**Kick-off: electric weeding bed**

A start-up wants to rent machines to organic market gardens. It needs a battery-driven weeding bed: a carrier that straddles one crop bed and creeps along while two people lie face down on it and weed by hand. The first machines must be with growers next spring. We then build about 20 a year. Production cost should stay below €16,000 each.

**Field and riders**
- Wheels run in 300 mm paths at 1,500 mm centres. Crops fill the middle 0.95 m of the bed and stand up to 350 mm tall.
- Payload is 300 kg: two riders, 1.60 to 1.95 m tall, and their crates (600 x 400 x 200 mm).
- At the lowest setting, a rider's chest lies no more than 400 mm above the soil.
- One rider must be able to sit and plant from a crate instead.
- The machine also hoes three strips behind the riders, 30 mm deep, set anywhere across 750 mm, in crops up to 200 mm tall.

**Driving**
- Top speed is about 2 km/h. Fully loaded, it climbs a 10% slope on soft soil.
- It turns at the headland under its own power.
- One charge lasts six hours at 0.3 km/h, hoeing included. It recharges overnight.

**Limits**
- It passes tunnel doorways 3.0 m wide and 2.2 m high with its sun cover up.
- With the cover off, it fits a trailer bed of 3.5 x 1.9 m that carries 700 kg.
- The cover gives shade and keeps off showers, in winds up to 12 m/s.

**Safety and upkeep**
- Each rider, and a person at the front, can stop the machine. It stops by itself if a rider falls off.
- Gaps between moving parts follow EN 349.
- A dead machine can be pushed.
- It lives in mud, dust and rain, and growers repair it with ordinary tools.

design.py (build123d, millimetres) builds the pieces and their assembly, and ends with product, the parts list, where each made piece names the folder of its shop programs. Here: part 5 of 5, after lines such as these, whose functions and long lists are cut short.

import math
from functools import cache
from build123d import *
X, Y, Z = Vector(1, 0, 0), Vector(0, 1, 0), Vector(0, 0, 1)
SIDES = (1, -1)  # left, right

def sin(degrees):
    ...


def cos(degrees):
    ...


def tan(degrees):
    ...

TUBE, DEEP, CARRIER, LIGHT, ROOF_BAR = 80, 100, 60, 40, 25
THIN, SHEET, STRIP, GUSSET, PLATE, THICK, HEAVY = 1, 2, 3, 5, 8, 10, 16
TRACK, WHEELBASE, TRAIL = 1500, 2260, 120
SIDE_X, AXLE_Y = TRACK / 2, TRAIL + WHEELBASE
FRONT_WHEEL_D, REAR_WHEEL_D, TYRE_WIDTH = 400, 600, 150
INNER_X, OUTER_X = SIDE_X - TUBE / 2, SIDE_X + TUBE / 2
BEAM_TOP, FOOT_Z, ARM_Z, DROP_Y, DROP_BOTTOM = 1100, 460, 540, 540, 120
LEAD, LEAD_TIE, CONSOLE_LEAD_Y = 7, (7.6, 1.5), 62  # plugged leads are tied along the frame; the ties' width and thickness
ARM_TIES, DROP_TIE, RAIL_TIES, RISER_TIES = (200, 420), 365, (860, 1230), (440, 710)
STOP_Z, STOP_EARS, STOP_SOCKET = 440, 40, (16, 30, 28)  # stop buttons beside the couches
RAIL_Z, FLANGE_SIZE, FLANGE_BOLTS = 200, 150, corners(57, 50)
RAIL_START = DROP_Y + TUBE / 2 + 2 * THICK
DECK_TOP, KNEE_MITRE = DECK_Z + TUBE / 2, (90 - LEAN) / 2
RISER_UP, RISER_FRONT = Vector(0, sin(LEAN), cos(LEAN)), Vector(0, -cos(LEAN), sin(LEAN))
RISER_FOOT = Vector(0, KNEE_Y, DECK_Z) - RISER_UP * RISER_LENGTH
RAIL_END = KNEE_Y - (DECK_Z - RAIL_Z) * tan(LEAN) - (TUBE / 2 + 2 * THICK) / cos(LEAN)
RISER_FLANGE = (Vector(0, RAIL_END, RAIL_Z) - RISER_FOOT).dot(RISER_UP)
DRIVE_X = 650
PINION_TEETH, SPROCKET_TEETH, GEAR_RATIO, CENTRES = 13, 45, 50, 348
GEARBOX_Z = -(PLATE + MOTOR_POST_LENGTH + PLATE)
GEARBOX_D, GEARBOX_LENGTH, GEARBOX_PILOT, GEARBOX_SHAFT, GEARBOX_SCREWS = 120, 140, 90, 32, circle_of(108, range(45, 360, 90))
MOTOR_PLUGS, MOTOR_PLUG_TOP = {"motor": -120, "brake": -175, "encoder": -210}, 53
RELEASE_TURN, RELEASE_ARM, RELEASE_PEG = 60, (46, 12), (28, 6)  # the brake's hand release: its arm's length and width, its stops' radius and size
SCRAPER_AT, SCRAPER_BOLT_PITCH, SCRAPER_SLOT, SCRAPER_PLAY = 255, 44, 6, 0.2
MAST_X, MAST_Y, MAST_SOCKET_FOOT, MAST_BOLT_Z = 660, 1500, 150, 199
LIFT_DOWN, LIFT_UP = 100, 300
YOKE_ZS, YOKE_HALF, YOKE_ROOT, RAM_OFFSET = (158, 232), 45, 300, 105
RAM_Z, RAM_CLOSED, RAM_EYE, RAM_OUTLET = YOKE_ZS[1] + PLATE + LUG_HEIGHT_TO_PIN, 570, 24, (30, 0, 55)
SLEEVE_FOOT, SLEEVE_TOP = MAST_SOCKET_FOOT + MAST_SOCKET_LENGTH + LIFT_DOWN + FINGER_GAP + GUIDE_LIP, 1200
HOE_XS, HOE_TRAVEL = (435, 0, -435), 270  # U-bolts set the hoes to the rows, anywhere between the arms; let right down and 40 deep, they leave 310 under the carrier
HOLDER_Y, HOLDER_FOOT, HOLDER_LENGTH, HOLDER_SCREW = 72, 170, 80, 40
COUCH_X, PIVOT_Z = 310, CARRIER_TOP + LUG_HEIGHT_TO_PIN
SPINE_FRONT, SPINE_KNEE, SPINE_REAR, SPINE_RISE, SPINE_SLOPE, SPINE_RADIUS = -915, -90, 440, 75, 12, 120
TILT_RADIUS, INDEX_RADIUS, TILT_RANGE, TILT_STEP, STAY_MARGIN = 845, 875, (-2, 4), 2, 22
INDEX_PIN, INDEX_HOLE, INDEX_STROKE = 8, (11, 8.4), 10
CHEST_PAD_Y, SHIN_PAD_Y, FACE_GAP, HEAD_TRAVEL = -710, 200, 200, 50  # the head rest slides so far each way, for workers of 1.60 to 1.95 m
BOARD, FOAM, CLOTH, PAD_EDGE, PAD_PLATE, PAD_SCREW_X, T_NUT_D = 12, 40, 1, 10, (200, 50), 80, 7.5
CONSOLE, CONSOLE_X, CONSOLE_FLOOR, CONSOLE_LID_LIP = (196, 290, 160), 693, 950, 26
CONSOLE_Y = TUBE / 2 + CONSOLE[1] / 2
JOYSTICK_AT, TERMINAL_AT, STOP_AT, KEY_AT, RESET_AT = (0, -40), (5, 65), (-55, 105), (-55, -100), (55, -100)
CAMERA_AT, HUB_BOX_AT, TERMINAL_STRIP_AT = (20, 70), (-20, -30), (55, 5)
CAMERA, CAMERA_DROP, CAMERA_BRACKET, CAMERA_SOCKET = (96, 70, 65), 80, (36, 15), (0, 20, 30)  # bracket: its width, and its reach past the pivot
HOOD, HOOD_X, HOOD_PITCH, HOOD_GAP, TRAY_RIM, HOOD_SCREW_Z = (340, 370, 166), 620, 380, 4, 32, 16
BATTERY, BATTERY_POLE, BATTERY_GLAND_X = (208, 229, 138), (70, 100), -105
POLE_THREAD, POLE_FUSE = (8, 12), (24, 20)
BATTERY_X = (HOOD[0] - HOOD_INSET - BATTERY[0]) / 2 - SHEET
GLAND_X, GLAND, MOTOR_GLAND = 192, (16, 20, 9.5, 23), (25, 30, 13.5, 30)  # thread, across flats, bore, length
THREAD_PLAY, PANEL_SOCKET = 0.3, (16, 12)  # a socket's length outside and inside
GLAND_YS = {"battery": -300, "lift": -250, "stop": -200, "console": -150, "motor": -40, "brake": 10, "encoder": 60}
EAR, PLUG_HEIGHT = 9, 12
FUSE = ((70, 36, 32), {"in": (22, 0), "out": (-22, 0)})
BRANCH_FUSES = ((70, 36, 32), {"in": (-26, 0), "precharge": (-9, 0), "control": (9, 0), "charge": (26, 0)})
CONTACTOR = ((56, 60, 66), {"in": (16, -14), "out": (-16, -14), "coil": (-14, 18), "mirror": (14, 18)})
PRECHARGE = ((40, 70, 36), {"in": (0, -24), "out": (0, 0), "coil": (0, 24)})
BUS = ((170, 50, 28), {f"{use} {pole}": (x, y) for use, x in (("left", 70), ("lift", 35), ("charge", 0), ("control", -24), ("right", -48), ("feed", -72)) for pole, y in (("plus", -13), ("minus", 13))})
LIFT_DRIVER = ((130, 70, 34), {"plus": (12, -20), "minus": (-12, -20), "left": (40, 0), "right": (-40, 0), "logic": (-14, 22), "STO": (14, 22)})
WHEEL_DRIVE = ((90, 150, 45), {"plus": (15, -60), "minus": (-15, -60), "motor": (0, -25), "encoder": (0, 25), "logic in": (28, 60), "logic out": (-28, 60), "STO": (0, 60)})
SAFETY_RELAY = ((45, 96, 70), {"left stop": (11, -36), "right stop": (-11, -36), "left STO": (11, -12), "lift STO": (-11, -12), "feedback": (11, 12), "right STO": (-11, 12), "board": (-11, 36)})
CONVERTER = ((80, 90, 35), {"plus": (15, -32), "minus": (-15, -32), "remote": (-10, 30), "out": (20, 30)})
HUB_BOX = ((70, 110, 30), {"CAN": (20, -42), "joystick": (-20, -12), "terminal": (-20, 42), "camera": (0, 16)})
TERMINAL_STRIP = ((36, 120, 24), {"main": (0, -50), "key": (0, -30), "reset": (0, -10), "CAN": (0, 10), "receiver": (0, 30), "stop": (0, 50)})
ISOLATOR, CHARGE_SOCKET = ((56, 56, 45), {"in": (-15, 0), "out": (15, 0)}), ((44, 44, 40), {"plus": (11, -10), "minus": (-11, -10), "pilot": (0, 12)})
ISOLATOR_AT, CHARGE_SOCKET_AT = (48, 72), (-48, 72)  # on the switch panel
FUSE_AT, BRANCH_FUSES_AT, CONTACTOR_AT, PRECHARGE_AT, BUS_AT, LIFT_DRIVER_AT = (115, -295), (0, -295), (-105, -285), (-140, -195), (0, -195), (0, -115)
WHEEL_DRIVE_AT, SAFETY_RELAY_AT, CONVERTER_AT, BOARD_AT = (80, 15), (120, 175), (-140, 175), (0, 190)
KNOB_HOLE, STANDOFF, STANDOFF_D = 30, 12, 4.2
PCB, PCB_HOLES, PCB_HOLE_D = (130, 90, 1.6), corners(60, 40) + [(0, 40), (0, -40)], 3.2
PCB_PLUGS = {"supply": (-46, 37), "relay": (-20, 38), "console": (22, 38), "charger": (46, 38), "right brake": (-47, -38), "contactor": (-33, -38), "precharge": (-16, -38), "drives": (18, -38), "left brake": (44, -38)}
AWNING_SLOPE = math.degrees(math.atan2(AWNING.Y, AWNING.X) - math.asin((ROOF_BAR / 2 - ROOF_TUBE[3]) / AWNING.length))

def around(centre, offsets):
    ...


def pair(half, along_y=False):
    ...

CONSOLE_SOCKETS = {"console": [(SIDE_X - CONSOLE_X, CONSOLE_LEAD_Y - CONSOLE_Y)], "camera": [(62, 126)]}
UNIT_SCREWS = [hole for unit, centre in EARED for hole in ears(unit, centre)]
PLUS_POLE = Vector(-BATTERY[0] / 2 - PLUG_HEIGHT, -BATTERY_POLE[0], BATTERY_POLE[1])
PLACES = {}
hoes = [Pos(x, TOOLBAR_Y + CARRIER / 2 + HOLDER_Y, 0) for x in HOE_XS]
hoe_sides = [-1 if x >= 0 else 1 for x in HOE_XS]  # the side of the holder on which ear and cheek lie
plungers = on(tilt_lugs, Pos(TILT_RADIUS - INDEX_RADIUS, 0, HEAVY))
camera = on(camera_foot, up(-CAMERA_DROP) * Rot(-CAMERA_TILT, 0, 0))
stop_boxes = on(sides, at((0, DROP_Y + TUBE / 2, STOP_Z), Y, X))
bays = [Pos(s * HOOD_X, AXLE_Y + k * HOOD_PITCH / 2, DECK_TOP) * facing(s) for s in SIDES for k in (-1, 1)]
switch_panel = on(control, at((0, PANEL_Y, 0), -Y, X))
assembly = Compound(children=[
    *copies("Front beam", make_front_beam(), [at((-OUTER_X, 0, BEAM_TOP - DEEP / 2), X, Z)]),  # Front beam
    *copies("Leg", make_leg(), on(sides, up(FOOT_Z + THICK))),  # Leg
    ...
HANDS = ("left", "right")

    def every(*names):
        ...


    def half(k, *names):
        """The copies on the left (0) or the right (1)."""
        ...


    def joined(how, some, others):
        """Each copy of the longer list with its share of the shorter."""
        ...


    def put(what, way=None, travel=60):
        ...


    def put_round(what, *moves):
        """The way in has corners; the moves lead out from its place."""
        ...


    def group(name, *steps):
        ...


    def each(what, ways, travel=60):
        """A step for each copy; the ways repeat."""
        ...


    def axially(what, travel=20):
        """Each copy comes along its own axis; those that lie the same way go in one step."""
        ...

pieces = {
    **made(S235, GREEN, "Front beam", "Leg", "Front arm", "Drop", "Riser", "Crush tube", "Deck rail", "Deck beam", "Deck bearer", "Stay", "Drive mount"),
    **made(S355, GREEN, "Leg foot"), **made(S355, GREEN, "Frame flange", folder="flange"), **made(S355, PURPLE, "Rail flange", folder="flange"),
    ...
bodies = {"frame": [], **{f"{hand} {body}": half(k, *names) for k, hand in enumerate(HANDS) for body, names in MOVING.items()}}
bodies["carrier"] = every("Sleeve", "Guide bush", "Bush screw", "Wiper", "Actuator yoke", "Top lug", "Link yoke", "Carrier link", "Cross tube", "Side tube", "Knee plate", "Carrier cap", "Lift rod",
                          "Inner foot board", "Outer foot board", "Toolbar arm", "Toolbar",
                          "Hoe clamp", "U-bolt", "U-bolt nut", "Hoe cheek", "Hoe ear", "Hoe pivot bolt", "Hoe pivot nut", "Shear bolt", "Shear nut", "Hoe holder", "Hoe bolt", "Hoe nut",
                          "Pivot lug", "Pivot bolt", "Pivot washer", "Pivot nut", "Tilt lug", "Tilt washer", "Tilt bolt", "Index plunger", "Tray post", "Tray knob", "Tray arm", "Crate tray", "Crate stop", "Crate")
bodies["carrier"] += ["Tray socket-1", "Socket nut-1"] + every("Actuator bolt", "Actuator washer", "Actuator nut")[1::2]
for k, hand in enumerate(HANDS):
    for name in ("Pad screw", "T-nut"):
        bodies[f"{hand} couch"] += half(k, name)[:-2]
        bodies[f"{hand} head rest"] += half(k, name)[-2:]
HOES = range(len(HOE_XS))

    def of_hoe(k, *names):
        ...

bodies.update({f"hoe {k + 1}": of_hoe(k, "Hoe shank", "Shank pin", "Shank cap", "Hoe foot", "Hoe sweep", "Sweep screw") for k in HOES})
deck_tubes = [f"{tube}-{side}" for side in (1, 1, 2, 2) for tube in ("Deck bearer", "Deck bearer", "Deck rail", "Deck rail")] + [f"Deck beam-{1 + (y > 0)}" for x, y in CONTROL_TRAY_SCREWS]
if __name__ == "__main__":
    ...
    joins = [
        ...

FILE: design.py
        *joined("crimp", "Beam nut", "Front beam"), *joined("crimp", "Drop nut", "Drop"), *joined("crimp", "Deck nut", deck_tubes),
        *joined("press", "Roof rail cap", "Roof rail"), *joined("press", "Strut cap", "Awning strut"), *joined("press", "Ridge cap", "Ridge bar"), *joined("press", "Mast cap", "Mast"),
        *joined("press", "Frame cap", [tube for k in (0, 1) for tube in half(k, "Drop", "Riser", "Deck rail", "Stay")]), *joined("press", "Stem cap", "Head stem"), *joined("press", "Socket cap", every("Tray socket")[1:]),
        *joined("press", "Carrier cap", [tube for link in every("Carrier link") for tube in ("Cross tube-1", link, "Toolbar-1")]), *joined("press", "Spine cap", "Couch spine"), *joined("press", "Shank cap", "Hoe shank"),
        *[join for pad in ("Long", "Thigh", "Head") for layer in ("foam", "cover") for join in joined("glue", f"{pad} {layer}", f"{pad} board")],
        *joined("glue", "Strap pad", "Battery strap"), *joined("glue", "Leg pad", "Battery strap"), *joined("glue", "Stop pad", "Battery stop"),
        *joined("tie", "Lead tie", ["Front arm-1", "Front arm-1", "Drop-1", "Riser-1", "Riser-1", "Riser-2", "Riser-2"]), *joined("tie", "Rail tie", "Side rail"),
        *joined("glue", "Pendant magnet", "Pendant"), *joined("magnet", "Pendant magnet", "Head frame"), *joined("sew", "Valance hem", "Tarpaulin"), *joined("tie", "Tie", "Roof bar"), *joined("clamp", "Tarp clip", "Tarpaulin"), *joined("rests", "Crate", "Crate tray"),
    ]

    joints, couples, drives_of, stops = [], [], [], []
    for k, (hand, s) in enumerate(zip(HANDS, SIDES)):
        axle, pinion = [s * SIDE_X, AXLE_Y, REAR_WHEEL_D / 2], [s * (DRIVE_X + GEARBOX_Z), AXLE_Y, REAR_WHEEL_D / 2 + CENTRES]
        joints += [
            {"name": f"{hand} wheel", "type": "hinge", "on": "frame", "moves": f"{hand} wheel", "at": axle, "axis": [1, 0, 0]},
            {"name": f"{hand} pinion", "type": "hinge", "on": "frame", "moves": f"{hand} pinion", "at": pinion, "axis": [1, 0, 0]},
            {"name": f"{hand} rotor", "type": "hinge", "on": "frame", "moves": f"{hand} rotor", "at": pinion, "axis": [1, 0, 0]},
            {"name": f"{hand} swivel", "type": "hinge", "on": "frame", "moves": f"{hand} fork", "at": [s * SIDE_X, 0, FOOT_Z], "axis": [0, 0, 1]},
            {"name": f"{hand} front wheel", "type": "hinge", "on": f"{hand} fork", "moves": f"{hand} front wheel", "at": [s * SIDE_X, TRAIL, FRONT_WHEEL_D / 2], "axis": [1, 0, 0]},
            {"name": f"{hand} couch tilt", "type": "hinge", "on": "carrier", "moves": f"{hand} couch", "at": [s * COUCH_X, MAST_Y, PIVOT_Z], "axis": [-1, 0, 0], "range": list(TILT_RANGE),
             "after": {f"{hand} index": INDEX_STROKE}, "holds_by": half(k, "Index pin", "Tilt stay")},
            {"name": f"{hand} index", "type": "slide", "on": "carrier", "moves": f"{hand} index pin", "at": list(plungers[k].position), "axis": [1, 0, 0], "range": [0, INDEX_STROKE],
             "holds_by": half(k, "Index pin", "Index plunger")},
            {"name": f"{hand} head rest", "type": "slide", "on": f"{hand} couch", "moves": f"{hand} head rest", "at": [s * COUCH_X, MAST_Y + SPINE_FRONT, PIVOT_Z + SPINE_RISE], "axis": [0, -1, 0],
             "range": [-HEAD_TRAVEL, HEAD_TRAVEL], "holds_by": half(k, "Head knob", "Head stem")},
            {"name": f"{hand} brake release", "type": "hinge", "on": "frame", "moves": f"{hand} brake lever", "at": list(PLACES["Brake lever"][k].position), "axis": [s, 0, 0], "range": [0, RELEASE_TURN],
             "holds_by": half(k, "Brake lever", "Motor cowl")},
        ]
        couples += [
            {"follows": f"{hand} pinion", "drive": f"{hand} wheel", "between": half(k, "Pinion", "Sprocket"), "belt": half(k, "Chain")[0], "ratio": SPROCKET_TEETH / PINION_TEETH},
            {"follows": f"{hand} rotor", "drive": f"{hand} pinion", "ratio": GEAR_RATIO, "between": half(k, "Gearbox input", "Gearbox output"), "unit": True},
        ]
        # 2.4 N m x 50 x 45 / 13 at 91% is 375 N m; 3,000 rpm gives 104 degrees a second, 2 km/h.
        drives_of += [{"joint": f"{hand} wheel", "by": half(k, "Motor stator", "Motor rotor"), "rated": 375, "peak": 600, "speed": 104, "brake": True}]
        stops += [{"joint": f"{hand} couch tilt", "at": end, "between": half(k, "Tilt stay", "Tilt bolt")} for end in TILT_RANGE]
        stops += [{"joint": f"{hand} index", "at": end, "between": half(k, "Index pin", "Index plunger")} for end in (0, INDEX_STROKE)]
        stops += [{"joint": f"{hand} head rest", "at": end, "between": half(k, "Head stem", "Stem screw")} for end in (-HEAD_TRAVEL, HEAD_TRAVEL)]
        stops += [{"joint": f"{hand} brake release", "at": end, "between": half(k, "Brake lever", "Motor cowl")} for end in (0, RELEASE_TURN)]
    for k in HOES:
        joints += [{"name": f"hoe {k + 1}", "type": "slide", "on": "carrier", "moves": f"hoe {k + 1}", "at": list(hoes[k].position + Z * HOLDER_FOOT), "axis": [0, 0, -1], "range": [0, HOE_TRAVEL],
                    "after": {"lift": LIFT_UP}, "holds_by": of_hoe(k, "Hoe bolt", "Hoe shank")}]
        stops += [{"joint": f"hoe {k + 1}", "at": end, "between": [pin, *of_hoe(k, "Hoe holder")]} for end, pin in zip((0, HOE_TRAVEL), of_hoe(k, "Shank pin"))]
    joints.insert(0, {"name": "lift", "type": "slide", "on": "frame", "moves": "carrier", "at": [0, MAST_Y, SLEEVE_FOOT], "axis": [0, 0, 1], "range": [-LIFT_DOWN, LIFT_UP]})
    drives_of += [{"joint": "lift", "by": ["Lift actuator-1", "Lift rod-1"], "rated": 8000, "peak": 8000, "speed": 12, "brake": True}]
    stops += [{"joint": "lift", "at": end, "between": ["Lift rod-1", "Lift actuator-1"]} for end in (-LIFT_DOWN, LIFT_UP)]

    def side_steps(k, hand, out):
        """What is built on the bench for one side."""
        def own(name):
            return half(k, name)

        def bearing(kind, n, rings=("outer", "inner")):
            return [own(f"{kind} {ring}")[n] for ring in rings]

        def pad(name, n, nuts, way):
            board, foam, cover = [own(f"{name} {layer}")[n] for layer in ("board", "foam", "cover")]
            return group(f"{hand} {name.lower()} pad {n + 1}", put([board]), put(own("T-nut")[nuts], way), put([foam], way), put([cover], way, 80))

        slope = Vector(0, sin(SPINE_SLOPE), cos(SPINE_SLOPE))
        return [
            group(f"{hand} rail", put(own("Side rail")), *each(own("Rail flange"), (-Y, -RISER_FRONT)), *axially(own("Flange nut")), put(own("Mast yoke")[:1], -out), put(own("Mast socket"), Z),
                  put(own("Yoke web"), Z, 100), put(own("Mast yoke")[1:], Z), put(own("Foot lug"), Z), put([f"Tray socket-{k + 2}"], Z), put([f"Socket nut-{k + 2}"], out)),
            group(f"{hand} fork", put(own("Fork crown")), put(own("Kingpin"), Z), *each(own("Fork cheek"), (X, -X))),
            group(f"{hand} front wheel", put(half(k, "Front rim", "Front tyre")), put(bearing("Wheel bearing", 1), -out), put(own("Hub spacer"), out, 160), put(bearing("Wheel bearing", 0), out)),
            group(f"{hand} caster", put(own("Swivel housing")), put(bearing("Swivel", 0, ("cup", "cone")), -Z), put(own("Swivel seal"), -Z), put(bearing("Swivel", 1, ("cup", "cone")), Z),
                  put([f"@{hand} fork"], -Z, 180), put(own("Kingpin washer"), Z), put(own("Kingpin nut"), Z), put([f"@{hand} front wheel"], -Z, 300), put(own("Fork spacer"), -Z, 10),
                  put(own("Front axle bolt"), out, 240), put(own("Front axle nut"), -out)),
            group(f"{hand} case", put(own("Drive plate")), put(half(k, "Lid post", "Motor post", "Jack lug"), -out), put(own("Case band"), -out, 105), put(own("Case rib"), -out, 105)),
            group(f"{hand} jack", put(own("Jack screw")), put(own("Jack nut"), Z, 40)),
            group(f"{hand} drive", put([f"@{hand} case"]), put(own("Axle housing"), out), put(own("Housing screw"), out, 120), put(bearing("Axle bearing", 0), -out, 115), put(own("Axle"), out, 195),
                  put(bearing("Axle bearing", 1), out, 100), put(own("Axle seal"), out, 80), *axially(own("Axle key")[2:]), put(own("Wheel hub"), out, 80), put(own("Sprocket spacer"), -out, 105),
                  *axially(own("Axle key")[:2]), put(own("Sprocket"), -out, 95), *each(own("Axle washer"), (-out, out)), *each(own("Axle screw"), (-out, out)), put([f"@{hand} jack"], -Z, 50)),
            group(f"{hand} gearmotor", put(half(k, "Gearbox housing", "Gearbox output", "Gearbox input")),
                  put(half(k, "Motor stator", "Motor rotor", "Brake body", "Brake disc", "Encoder", "Motor cowl", "Brake lever"), -out), put(own("Motor screw"), -out, 260), put(own("Hub clamp screw"), -Z),
                  put(own("Gearbox plug"), -Z), put(own("Motor plate"), out, 85), put(own("Gearbox screw"), out, 80), put(own("Pinion key"), Z), put(own("Pinion"), out, 75), put(own("Pinion screw"), Z)),
            group(f"{hand} scraper", put(own("Scraper blade")), put(own("Scraper arm"), Z - Y)),
            group(f"{hand} head frame", put(own("Head stem")), put(own("Head frame"), -Z)),
            group(f"{hand} spine", put(own("Couch spine")), put(half(k, "Tilt stay", "Spine nut"), -Z), put(own("Pad plate"), Z)),
            pad("Long", 0, slice(0, 4), Z), pad("Long", 1, slice(4, 8), Z), pad("Thigh", 0, slice(8, 12), slope), pad("Head", 0, slice(12, 14), Z),
            group(f"{hand} head rest", put([f"@{hand} head frame"]), put(own("Stem cap"), -Y, 20), put([f"@{hand} head pad 1"], Z), put(own("Pad screw")[12:], -Z)),
            group(f"{hand} couch", put([f"@{hand} spine"]), *axially(own("Spine cap")), *each([f"@{hand} {name}" for name in ("long pad 1", "long pad 2", "thigh pad 1")], (Z,), 100),
                  put(own("Pad screw")[:8], -Z), put(own("Pad screw")[8:12], -slope), put([f"@{hand} head rest"], -Y, 310), put(own("Stem screw"), X, 160), put(own("Head knob"), -Z)),
        ]

    def side_fitting(k, hand, out):
        """What goes onto the frame on one side."""
        def own(name):
            return half(k, name)

        return [
            *axially(own("Frame cap")), put([f"@{hand} scraper"], Y, 220), *axially(own("Scraper washer")), put(own("Scraper bolt"), out, 130), put(own("Scraper nut"), -out, 30),
            put([f"@{hand} caster"], -Z, 160), put(own("Swivel bolt"), Z, 40),
            put_round([f"@{hand} drive"], out * -40, Z * -700), put(own("Mount screw"), -out, 145), put(own("Mount nut"), out, 30),
            put([f"@{hand} gearmotor"], -out, 95), put(own("Tension washer"), -out, 30), put(own("Tension bolt"), -out, 50), {"put": own("Chain"), "in_place": "threaded"},
            put(own("Case gasket"), -out, 390), put(own("Case lid"), -out, 390), put(own("Lid screw"), -out, 30), put(own("Gearbox collar"), -out, 390), put(own("Inspection plug"), -out, 20),
            put(half(k, "Rear rim", "Rear tyre"), out, 160), put(own("Hub plate"), out), put(own("Wheel bolt"), out),
            put(half(k, "Couch stop", "Couch mushroom"), Y), put(own("Stop screw"), Y, 80),
        ]

    def lift_fitting(k, hand, out):
        """The masts take their spacing from the carrier's sleeves, and the rails theirs from the masts."""
        def own(name):
            return half(k, name)

        return [
            put(own("Mast"), Z, 1100), put(own("Mast cap"), Z), put([f"@{hand} rail"], -Z, 200), put_round(own("Mast bolt"), Y * -85, out * -60, Z * 120, Y * -200), put_round(own("Mast nut"), Y * 25, out * -60, Z * 300),
            put(half(k, "Lift actuator", "Lift rod"), Y, 80), put(own("Actuator bolt"), out, 180), put(own("Actuator washer"), -out, 25), put_round(own("Actuator nut"), out * -30, Y * 200),
        ]

    def couch_fitting(k, hand, out):
        def own(name):
            return half(k, name)

        return [
            put([f"@{hand} couch"], Z, 160), put(own("Pivot bolt"), X, 80), put(own("Pivot washer"), -X, 25), put(own("Pivot nut"), -X, 25), put(own("Tilt washer"), -X, 20), put(own("Tilt bolt"), -X),
            put(half(k, "Index plunger", "Index pin"), X), put(half(k, "Pendant", "Pendant magnet"), Z),
        ]

    def hoe_steps(k):
        def own(name):
            return of_hoe(k, name)

        return [
            group(f"hoe {k + 1} clamp", put(own("Hoe clamp")), put(own("Hoe cheek"), Y)),
            group(f"hoe {k + 1} holder", put(own("Hoe holder")), put(own("Hoe ear"), X * hoe_sides[k]), put(own("Hoe nut"), Y)),
            group(f"hoe {k + 1} shank", put(own("Hoe shank")), put(own("Hoe foot"), -Z)),
            group(f"hoe {k + 1}", put([f"@hoe {k + 1} shank"]), put(own("Hoe sweep"), -Z), *axially(own("Sweep screw")), put(own("Shank pin")[:1], -Y), put([f"@hoe {k + 1} holder"], Z, 410),
                  put(own("Shank pin")[1:], -Y), put(own("Shank cap"), Z, 20), put(own("Hoe bolt"), Y, 20)),
        ]

    hands = [(k, hand, s * X) for k, (hand, s) in enumerate(zip(HANDS, SIDES))]
    battery_glands, control_glands = slice(0, 8), slice(8, 10)
    # The console's sockets and their nuts are the last copies of their pieces.
    control_sockets, console_sockets = every("Lift socket", "Stop socket", "Brake socket", "Encoder socket") + ["Console socket-1"], ["Console socket-2", "Camera socket-1"]
    control_nuts, console_nuts = every("Gland nut")[control_glands.start:-1] + every("Socket lock nut")[:-1], [every(nut)[-1] for nut in ("Gland nut", "Socket lock nut")]
    floor_screws, wall_screws = every("Unit screw")[:len(UNIT_SCREWS)], every("Unit screw")[len(UNIT_SCREWS):]
    order = [
        group("portal", put("Front beam"), put(every("Spigot")[:2], Z, 120), put("Leg", -Z), put("Leg foot", -Z), put("Front arm", Y), put("Drop", Y - Z, 120), put(every("Frame flange")[0::2], Y)),
        group("rear frame", put("Deck beam"), put("Deck bearer", Z), *each("Deck rail", (X, -X)), put("Riser", -Y - Z, 120), put("Stay", Y), *each("Drive mount", (-X, X)),
              put(every("Frame flange")[1::2], RISER_FRONT), put(every("Spigot")[2:], Z, 120), *axially("Crush tube", 100)),
        *[step for hand in hands for step in side_steps(*hand)],
        group("carrier frame", put("Cross tube"), put("Side tube", Z, 80), put(every("Carrier link", "Pivot lug", "Tilt lug") + ["Tray socket-1"], Z),
              *each("Knee plate", (X, -X)), *axially(["Socket nut-1"]), put("Toolbar arm", Y), put("Toolbar", Y), put(every("Inner foot board", "Outer foot board"), Z),
              put(every("Link yoke")[0::2], Z, 220), put(every("Link yoke")[1::2], Z), put("Sleeve", Z, 280), put("Actuator yoke", Z, 330), put("Top lug", -Z)),
        *[step for k in HOES for step in hoe_steps(k)],
        group("carrier", put(["@carrier frame"]), *axially("Carrier cap"), *each("Guide bush", (-Z, Z), 70), *axially("Wiper"), *axially("Bush screw")),
        group("lift", put(["@carrier"]), *[step for hand in hands for step in lift_fitting(*hand)]),
        group("crate tray", put("Tray arm"), put("Tray post", -Z), put("Crate tray", Z, 80), *each("Crate stop", (X, -X))),
        group("canopy", put("Roof bar"), *each("Roof rail", (X, -X)), put(every("Front post", "Rear post"), -Z), put("Awning strut", X), put("Eave bar", X), put("Ridge bracket", Z), put("Ridge bar", Z)),
        group("console lid", put("Console lid"), put(every("Joystick", "Terminal", "Key switch", "Reset button"), Z), put(every("Console stop", "Console mushroom"), Z), put("Panel screw", -Z), put("Panel nut", -Z)),
        group("console case", put("Console box"), *axially("Console hub nut"), put("Console plate", -Y)),
        group("console", put(["@console case"]), *axially("Console nut", 30), put(console_sockets, -Z), put(console_nuts, Z, 180), put(every("Console hub", "Terminal strip"), Z, 180),
              put(every("Pan bolt", "Console hub screw"), Z, 180), put("Camera bracket", -Z), put("Pan nut", -Z, 120), put("Camera", -Z, 100), *axially("Camera screw")),
        *[group(f"battery tray {k + 1}", put([floor]), *axially(every("Strap nut")[2 * k:2 * k + 2]), put([stop], Z))
          for k, (floor, stop) in enumerate(zip(every("Battery tray"), every("Battery stop")))],
        *[group(f"battery bay {k + 1}", put([f"@battery tray {k + 1}"]), *axially(every("Battery tray nut")[4 * k:4 * k + 4], 30), put([seal], Z)) for k, seal in enumerate(every("Battery hood seal"))],
        *[group(f"strap {k + 1}", put([strap]), put([pad], -Z, 160), *axially(every("Leg pad")[2 * k:2 * k + 2])) for k, (strap, pad) in enumerate(zip(every("Battery strap"), every("Strap pad")))],
        group("control tray", put("Control tray"), *axially(every("Control tray nut", "Unit nut"), 30), put("Control hood seal", Z, 110), put("Standoff", -Z),
              put(every("Gland")[control_glands] + control_sockets + every("Motor gland"), -Z), put(control_nuts + every("Motor gland nut"), Z),
              put(every("Isolator", "Charge socket"), -Y), put(wall_screws, -Y),
              put(every("Fuse", "Branch fuses", "Contactor", "Precharge relay", "Bus block", "Lift driver", "Wheel drive", "Safety relay", "Converter", "Vehicle board"), Z, 100),
              put(floor_screws + every("Board screw"), Z, 100)),
        group("front end", put(["@portal"]), *axially(every("Beam nut", "Drop nut"), 30)),
        put(["@rear frame"]), *axially("Deck nut", 30), put(["@lift"], -Y, 600), put(["@front end"], -Y, 700), *axially("Flange washer"), *axially("Flange bolt", 60), *axially("Flange pin", 40),
        *[step for hand in hands for step in side_fitting(*hand)],
        *each([f"@hoe {k + 1} clamp" for k in HOES], (Y,)), put("U-bolt", -Y, 100), put("U-bolt nut", Y, 25), *each([f"@hoe {k + 1}" for k in HOES], (Y,), 600),
        *axially(every("Hoe pivot bolt", "Shear bolt"), 32), *[put_round(of_hoe(k, "Hoe pivot nut", "Shear nut"), X * -60 * hoe_sides[k], Y * 120) for k in HOES],
        *[step for hand in hands for step in couch_fitting(*hand)], put("Socket cap", Z, 20),
        put(["@crate tray"], Z, 200), *axially("Tray knob", 40),
        put("Shelf", Z, 300), put("Shelf screw", Z), put(["@console"], Y), put("Console screw", Y, 30), put(["@console lid"], Z), *axially("Console lid screw"),
        *each([f"@battery bay {k + 1}" for k in range(len(bays))], (Z,)), put("Battery tray screw", Z),
        put(every("Gland")[battery_glands], -Z, 30), put(every("Gland nut")[battery_glands], Z), *axially("Stop pad"), put("Battery", Z), *axially("Pole fuse"), *each([f"@strap {k + 1}" for k in range(len(bays))], (Z,), 160), put("Strap screw", Z, 160),
        put("Battery hood", Z, 180), *axially("Battery hood screw"),
        put(["@control tray"], Z, 220), put("Control tray screw", Z, 100), put("Control hood", Z, 180), *axially("Control hood screw"),
        put(["@canopy"], Z, 200), *axially("Post bolt", 60), *axially(every("Post knob", "Post nut"), 25), *axially(every("Roof rail cap", "Strut cap", "Ridge cap")),
        group("cloth", put("Tarpaulin"), put("Valance hem", -Y, 20)), {"put": ["@cloth"], "in_place": "tied"}, {"put": every("Tie", "Lead tie", "Rail tie"), "in_place": "tied"}, put("Tarp clip", (sin(AWNING_SLOPE + 115), 0, cos(AWNING_SLOPE + 115))), put("Crate", Z, 100),
    ]

    def cable(d, *points, finish="black rubber"):
        """A cable on the frame along these points, with each corner rounded."""
        points = [Vector(p) for p in points]
        legs = [b - a for a, b in zip(points, points[1:])]
        way = [(points[0], legs[0])]
        for k, (corner, before, after) in enumerate(zip(points[1:], legs, legs[1:])):
            room = min(before.length * (0.98 if k == 0 else 0.49), after.length * (0.98 if k == len(legs) - 2 else 0.49))
            reach = min(room, max(4 * d * tan(before.get_angle(after) / 2), d))
            way += [(corner - before.normalized() * reach, before), (corner + after.normalized() * reach, after)]
        way.append((points[-1], legs[-1]))
        return {"d": d, "finish": finish, "through": [["frame", [round(v, 2) for v in p], [round(v, 4) for v in heading.normalized()]] for p, heading in way]}

    BOX, DESK = Vector(0, AXLE_Y, DECK_TOP), Vector(CONSOLE_X, CONSOLE_Y, CONSOLE_FLOOR)
    UNDER_DECK, RED, LANE = DECK_TOP - 80, "red rubber", LEAD + 0.2
    BESIDE, ON_RAIL = INNER_X - LANE / 2 - 0.1, RAIL_Z + DEEP / 2 + LANE / 2 + 0.1

    def plug(unit, centre, name, base=BOX):
        return base + Vector(*centre, SHEET + unit[0][2] + PLUG_HEIGHT) + Vector(unit[1][name])

    def from_panel(unit, centre, name, reach):
        """Forward from a terminal on the switch panel."""
        terminal = (switch_panel[0] * Pos(plug(unit, centre, name, Vector()))).position
        return [terminal, terminal - Y * reach]

    def down_to(way, end):
        """On at the way's height, and down to a terminal."""
        return [*way, at_height(end, way[-1].Z), end]

    def board_plug(name):
        return BOX + Vector(*BOARD_AT, STANDOFF + PCB[2]) + Vector(PCB_PLUGS[name])

    def wheel_drive(s, name):
        return plug(WHEEL_DRIVE, (s * WHEEL_DRIVE_AT[0], WHEEL_DRIVE_AT[1]), name)

    def bus(name):
        return plug(BUS, BUS_AT, name)

    def at_height(point, z):
        return Vector(point.X, point.Y, z)

    def arch(start, end, height, *by):
        """Up from a terminal, across by way of those places in the control box, and down."""
        return [start, at_height(start, DECK_TOP + height), *[BOX + Vector(*place, height) for place in by], at_height(end, DECK_TOP + height), end]

    def into_box(s, use, end, height, below=UNDER_DECK):
        """Up through the control box's gland, and over to a terminal."""
        return arch(at_height(BOX + Vector(s * GLAND_X, GLAND_YS[use]), below), end, height)

    def socket_end(s, use, inside=False):
        return BOX + Vector(s * GLAND_X, GLAND_YS[use], PANEL_SOCKET[1] if inside else -PANEL_SOCKET[0])

    def plugged(d, s, use, way, end, height):
        """A lead along the way to a socket in the control box's floor, and the socket's wires to a terminal."""
        return [cable(d, *way, at_height(socket_end(s, use), max(Vector(way[-1]).Z, UNDER_DECK - 40)), socket_end(s, use)), cable(d, *arch(socket_end(s, use, True), end, height))]

    def from_battery(s, bay, pole):
        y, z, fuse = AXLE_Y + bay * HOOD_PITCH / 2 + pole * BATTERY_POLE[0], DECK_TOP + SHEET + BATTERY_POLE[1], POLE_FUSE[1] * (s * pole < 0)
        return [(s * (HOOD_X + BATTERY_X + PLUS_POLE.X - fuse), y, z), (s * (HOOD_X + BATTERY_GLAND_X), y, z), (s * (HOOD_X + BATTERY_GLAND_X), y, UNDER_DECK)]

    def on_riser(s, lane, z, ahead=TUBE / 2 + LANE / 2 + 0.1):
        return RISER_FOOT + X * s * (SIDE_X + lane * LANE) + RISER_FRONT * ahead + RISER_UP * z

    def up_riser(s, lane):
        """Up the riser's front face, and inboard under the deck."""
        top = on_riser(s, lane, RISER_TIES[1] + 45 + lane * LANE)
        return [on_riser(s, lane, SCRAPER_AT), top, Vector(s * (INNER_X - 40), top.Y, top.Z)]

    def along_rail(s, lane):
        """Along the rail's inner face, then on its top past the yokes and over the flange."""
        z, start, end = RAIL_Z + (lane - 0.5) * LANE, RAIL_TIES[0] - 130, RAIL_TIES[1] + 30
        return [(s * BESIDE, start, z), (s * BESIDE, end, z), (s * BESIDE, end + 60, z + 75), (s * (SIDE_X + lane * LANE), end + 150, ON_RAIL), (s * (SIDE_X + lane * LANE), RAIL_END - 70, ON_RAIL),
                on_riser(s, lane, RISER_FLANGE + FLANGE_SIZE / 2 + 14, TUBE / 2 + 2 * THICK + 10), *up_riser(s, lane)]

    def from_motor(s, use):
        socket = Vector(s * (DRIVE_X + GEARBOX_Z - GEARBOX_LENGTH + MOTOR_PLUGS[use]), AXLE_Y, REAR_WHEEL_D / 2 + CENTRES + MOTOR_PLUG_TOP)
        return [socket, socket + Z * 60]

    def hub(name):
        return plug(HUB_BOX, HUB_BOX_AT, name, DESK)

    def strip(name):
        return plug(TERMINAL_STRIP, TERMINAL_STRIP_AT, name, DESK)

    def under_panel(centre, depth, end, height):
        start = DESK + Vector(*centre, CONSOLE[2] + SHEET - depth)
        return cable(4, start, at_height(start, start.Z - 20), at_height(end, CONSOLE_FLOOR + height), end)

    def from_stop(s):
        socket = (stop_boxes[s < 0] * Pos(Vector(STOP_SOCKET) + Y * PLUG_HEIGHT)).position
        return [socket, socket - Z * 50, (s * BESIDE, RAIL_START + 70, ON_RAIL + 30)]

    def from_ram(s):
        return [Vector(s * x, MAST_Y + RAM_OFFSET, RAM_Z + RAM_OUTLET[2]) for x in (MAST_X + RAM_OUTLET[0] + PLUG_HEIGHT, SIDE_X - LANE)]

    def console_socket(use, z):
        return DESK + Vector(*CONSOLE_SOCKETS[use][0], z)

    def from_isolator(name, reach, x):
        """Forward along the control box's left side."""
        way = from_panel(ISOLATOR, ISOLATOR_AT, name, reach)
        return [*way, Vector(x, way[-1].Y, way[-1].Z), Vector(x, AXLE_Y + BUS_AT[1], way[-1].Z)]

    def from_charger(name, end, height):
        way = from_panel(CHARGE_SOCKET, CHARGE_SOCKET_AT, name, 40)
        return down_to([*way, at_height(way[-1], DECK_TOP + height)], end)

    terminal_leads = around(TERMINAL_AT, pair(3))  # the receiver's contacts, and CAN
    from_console = [console_socket("console", -PANEL_SOCKET[0]), (SIDE_X, CONSOLE_LEAD_Y, ARM_Z + 130), (BESIDE, 100, ARM_Z + 75), (BESIDE, ARM_TIES[0] - 45, ARM_Z), (BESIDE, DROP_Y - 80, ARM_Z),
                    (BESIDE, DROP_Y, ARM_Z - 80), (BESIDE, DROP_Y, DROP_TIE - 35), (BESIDE, RAIL_START + 20, RAIL_Z + 90)]

    # Supply rails
    #   51.2 V, 50 Ah: four batteries in series, each with a fuse of 80 A on its plus pole > fuse 60 A > isolator > contactor > bus block; 10 mm2, 52 A rated and 74 A for seconds.
    #   Ahead of the contactor: a 20 A branch (2.5 mm2) to the socket for the charger (58.4 V 13 A), a 5 A branch (1.5 mm2) to the converter, and a 2 A branch through the precharge relay to the bus.
    #   The board measures battery and bus on the two sides of the precharge relay, and closes the contactor when they are within 3 V. 47 Ohm holds the inrush to 1.2 A;
    #   only the drives' capacitors and their bleed of 10 mA hang on it, which leaves 0.5 V.
    #   24 V, 2.4 A of 4 A: converter > vehicle board (fuse 3.15 A) > console and camera (0.55 A), the logic of all three drives (0.4 A, in their CAN lead), safety relay (0.1 A). 3.3 V, 0.1 A: the board's regulator.
    #   The key switch closes the converter's remote-on input to minus, through console lead and board. With the key out the 24 V is dead, and the battery gives 1.3 mA; it can be charged so.
    #   24 V safe: the safety relay's output > board > contactor coil (0.25 A), precharge coil (0.05 A) and both brakes (0.5 A each), each switched by its own transistor.
    # Loads and inputs
    #   Wheel motors (20 A, 31 A peak): each from its wheel drive by a 4 x 4 mm2 cable; its encoder (11 wires, shielded) to the same drive; its brake and its release lever's switch (2 + 2 wires) to the board.
    #   Lift actuators (5 A each): power and Hall lines (2 + 4 wires) from the lift driver. Their leads, and those of console, stops, brakes and encoders, are plugged at both ends, each use with its own coding.
    #   Couch stops: two channels each (4 wires) to the safety relay.
    #   Console lead (10 wires): two stop channels, reset, key, CAN, 24 V and minus. It ends on the terminal strip, where the console stop and the pendants' receiver lie in series in both channels;
    #   these and the reset button are wired through the board's copper to the relay, and pass no electronics.
    #   Any stop, a pulled wrist cord or a lost radio link drops contactor and brakes, and takes safe torque off at all three drives by its own two-channel lead.
    #   Interlock: the relay's own supply runs through the NC switches of the left and right brake release and the charging socket's NC pilot. A lever that is off its rest, a charger's plug
    #   or a pulled brake lead keeps the relay dead, so that nothing drives; the board reads each contact, and the terminal shows which is open.
    #   The relay comes back only by the reset button, and only if the contactor's mirror contact is closed.
    #   Joystick, terminal, pendants and camera: to the console's input module, then by CAN to the board. CAN runs on to both wheel drives and the lift driver.
    cables = [
        cable(8, *from_battery(1, -1, -1), *into_box(1, "battery", plug(FUSE, FUSE_AT, "in"), 110), finish=RED),
        cable(8, *from_battery(-1, -1, -1), *into_box(-1, "battery", bus("feed minus"), 125)),
        *[cable(8, *from_battery(s, -1, 1), *from_battery(s, 1, -1)[::-1]) for s in SIDES],
        cable(8, *from_battery(1, 1, 1), *from_battery(-1, 1, 1)[::-1]),
        cable(8, *from_isolator("in", 60, 158), *arch(BOX, plug(FUSE, FUSE_AT, "out"), 85)[2:], finish=RED),
        cable(8, *from_isolator("out", 45, 170), BOX + Vector(170, -360, ISOLATOR_AT[1]), *arch(BOX, plug(CONTACTOR, CONTACTOR_AT, "in") - Y * 4, 112)[2:], finish=RED),
        cable(8, *arch(plug(CONTACTOR, CONTACTOR_AT, "in") + Y * 4, plug(BRANCH_FUSES, BRANCH_FUSES_AT, "in"), 130), finish=RED),
        cable(8, *arch(plug(CONTACTOR, CONTACTOR_AT, "out"), bus("feed plus"), 140), finish=RED),
        *[cable(6, *arch(bus(f"{hand} {pole}"), wheel_drive(s, pole), height), finish=finish) for hand, s in zip(HANDS, SIDES) for pole, height, finish in (("plus", 105, RED), ("minus", 95, "black rubber"))],
        *[cable(4, *arch(bus(f"lift {pole}"), plug(LIFT_DRIVER, LIFT_DRIVER_AT, pole), height), finish=finish) for pole, height, finish in (("plus", 80, RED), ("minus", 72, "black rubber"))],
        cable(4, *from_charger("plus", plug(BRANCH_FUSES, BRANCH_FUSES_AT, "charge"), 158), finish=RED), cable(4, *from_charger("minus", bus("charge minus"), 152)),
        cable(4, *down_to(from_panel(CHARGE_SOCKET, CHARGE_SOCKET_AT, "pilot", 80), board_plug("charger"))),
        cable(3, *arch(plug(BRANCH_FUSES, BRANCH_FUSES_AT, "control"), plug(CONVERTER, CONVERTER_AT, "plus"), 162), finish=RED), cable(3, *arch(bus("control minus"), plug(CONVERTER, CONVERTER_AT, "minus"), 146)),
        cable(5, *arch(plug(CONVERTER, CONVERTER_AT, "out"), board_plug("supply") - X * 2, 80)), cable(2, *arch(plug(CONVERTER, CONVERTER_AT, "remote"), board_plug("supply") + X * 4, 92)),
        cable(6, *arch(plug(SAFETY_RELAY, SAFETY_RELAY_AT, "board"), board_plug("relay"), 118)), cable(4, *arch(board_plug("contactor"), plug(CONTACTOR, CONTACTOR_AT, "coil"), 135)),
        cable(5, *arch(board_plug("drives"), wheel_drive(1, "logic in"), 102)), cable(5, *arch(wheel_drive(1, "logic out"), wheel_drive(-1, "logic in"), 88)),
        cable(5, *arch(wheel_drive(-1, "logic out"), wheel_drive(-1, "logic out") - Y * 150, 80)[:3], *arch(BOX, plug(LIFT_DRIVER, LIFT_DRIVER_AT, "logic"), 80)[2:]),
        cable(3, *arch(plug(BRANCH_FUSES, BRANCH_FUSES_AT, "precharge"), plug(PRECHARGE, PRECHARGE_AT, "in"), 98), finish=RED), cable(3, *arch(plug(PRECHARGE, PRECHARGE_AT, "out"), bus("control plus"), 76), finish=RED),
        *[cable(2, *arch(board_plug("precharge") + X * pin, plug(PRECHARGE, PRECHARGE_AT, side) + X * 3, height), finish=RED) for side, pin, height in (("in", 1.25, 149), ("out", 6.25, 145))],
        cable(4, *arch(board_plug("precharge") - X * 5, plug(PRECHARGE, PRECHARGE_AT, "coil"), 141)), cable(4, *arch(plug(CONTACTOR, CONTACTOR_AT, "mirror"), plug(SAFETY_RELAY, SAFETY_RELAY_AT, "feedback"), 156)),
        *[cable(4, *arch(plug(SAFETY_RELAY, SAFETY_RELAY_AT, f"{use} STO"), end, height))
          for use, end, height in (("left", wheel_drive(1, "STO"), 108), ("right", wheel_drive(-1, "STO"), 122), ("lift", plug(LIFT_DRIVER, LIFT_DRIVER_AT, "STO"), 132))],
        *[cable(13, *from_motor(s, "motor"), *into_box(s, "motor", wheel_drive(s, "motor"), 115, UNDER_DECK - 10)) for s in SIDES],
        *[lead for hand, s in zip(HANDS, SIDES) for d, use, way, end, height in (
            (5, "brake", from_motor(s, "brake"), board_plug(f"{hand} brake"), 128), (6, "encoder", from_motor(s, "encoder"), wheel_drive(s, "encoder"), 100),
            (LEAD, "lift", from_ram(s) + up_riser(s, -1), plug(LIFT_DRIVER, LIFT_DRIVER_AT, hand), 118),
            (LEAD, "stop", from_stop(s) + along_rail(s, 1), plug(SAFETY_RELAY, SAFETY_RELAY_AT, f"{hand} stop"), 146 + 4 * s)) for lead in plugged(d, s, use, way, end, height)],
        *plugged(LEAD, 1, "console", from_console + along_rail(1, 0), board_plug("console"), 159),
        cable(LEAD, *arch(console_socket("console", PANEL_SOCKET[1]), strip("main"), 70)), cable(4, *arch(strip("CAN"), hub("CAN"), 64)),
        under_panel(KEY_AT, 42, strip("key"), 80), under_panel(RESET_AT, 42, strip("reset"), 90), under_panel(STOP_AT, 42, strip("stop"), 65), under_panel(terminal_leads[0], 0, strip("receiver"), 85),
        under_panel(JOYSTICK_AT, 42, hub("joystick"), 65), under_panel(terminal_leads[1], 0, hub("terminal"), 80),
        cable(4, (camera[0] * Pos(Vector(CAMERA_SOCKET) + Z * PLUG_HEIGHT)).position, console_socket("camera", -55), console_socket("camera", -PANEL_SOCKET[0])),
        cable(4, *arch(console_socket("camera", PANEL_SOCKET[1]), hub("camera"), 60)),
    ]

    chest = [0, MAST_Y + CHEST_PAD_Y + 250, PIVOT_Z + SPINE_RISE + LIGHT / 2 + GUSSET + BOARD + FOAM]
    product = {
        "name": "Electric weeding bed",
        "yearly": 20,
        "pieces": pieces,
        "bodies": bodies,
        "joins": joins,
        "joints": joints,
        "stops": stops,
        "couples": couples,
        "drives": drives_of,
        "tools": [{"on": "Cross tube-1", "at": chest, "payload_kg": 300}],
        "rolls": {"along": [0, -1, 0], "wheels": [[f"{hand} {wheel}", *half(k, tyre)] for k, hand in enumerate(HANDS) for wheel, tyre in (("wheel", "Rear tyre"), ("front wheel", "Front tyre"))]},
        "digs": every("Hoe sweep", "Sweep screw", "Hoe foot", "Hoe shank", "Shank pin"),
        "cables": cables,
        "order": order,
        "show": [
            {"move": {"lift": LIFT_UP, **{f"{hand} index": INDEX_STROKE for hand in HANDS}}, "seconds": 0.8},
            {"move": {**{f"{hand} couch tilt": TILT_RANGE[1] for hand in HANDS}, **{f"{hand} head rest": HEAD_TRAVEL for hand in HANDS}, **{f"hoe {k + 1}": HOE_TRAVEL for k in HOES}}, "seconds": 0.6},
            {"move": {"lift": 120, **{f"{hand} index": 0 for hand in HANDS}}, "seconds": 0.6},
            {"move": {"roll": 900}, "seconds": 2, "steady": True},
            {"move": {"lift": LIFT_UP}, "seconds": 0.6},
            {"move": {"roll": 500, "left swivel": 180, "right swivel": -180, **{f"hoe {k + 1}": 0 for k in HOES}}, "seconds": 1},
            {"move": {"roll": 0, "lift": -LIFT_DOWN}, "seconds": 1},
        ],
        "carries": [{"on": [*half(k, "Long board", "Thigh board")], "newtons": 1200} for k in (0, 1)] + [{"on": ["Crate tray-1"], "newtons": 200}, {"on": ["Shelf-1"], "newtons": 400}]
        + [{"on": [board], "newtons": 400} for board in every("Inner foot board", "Outer foot board")],
        "spec": {"grams": 500000, "volts": 51.2, "watts": 1500, "loads": [{"joint": f"{hand} wheel", "newton_metres": 375} for hand in HANDS]},
    }
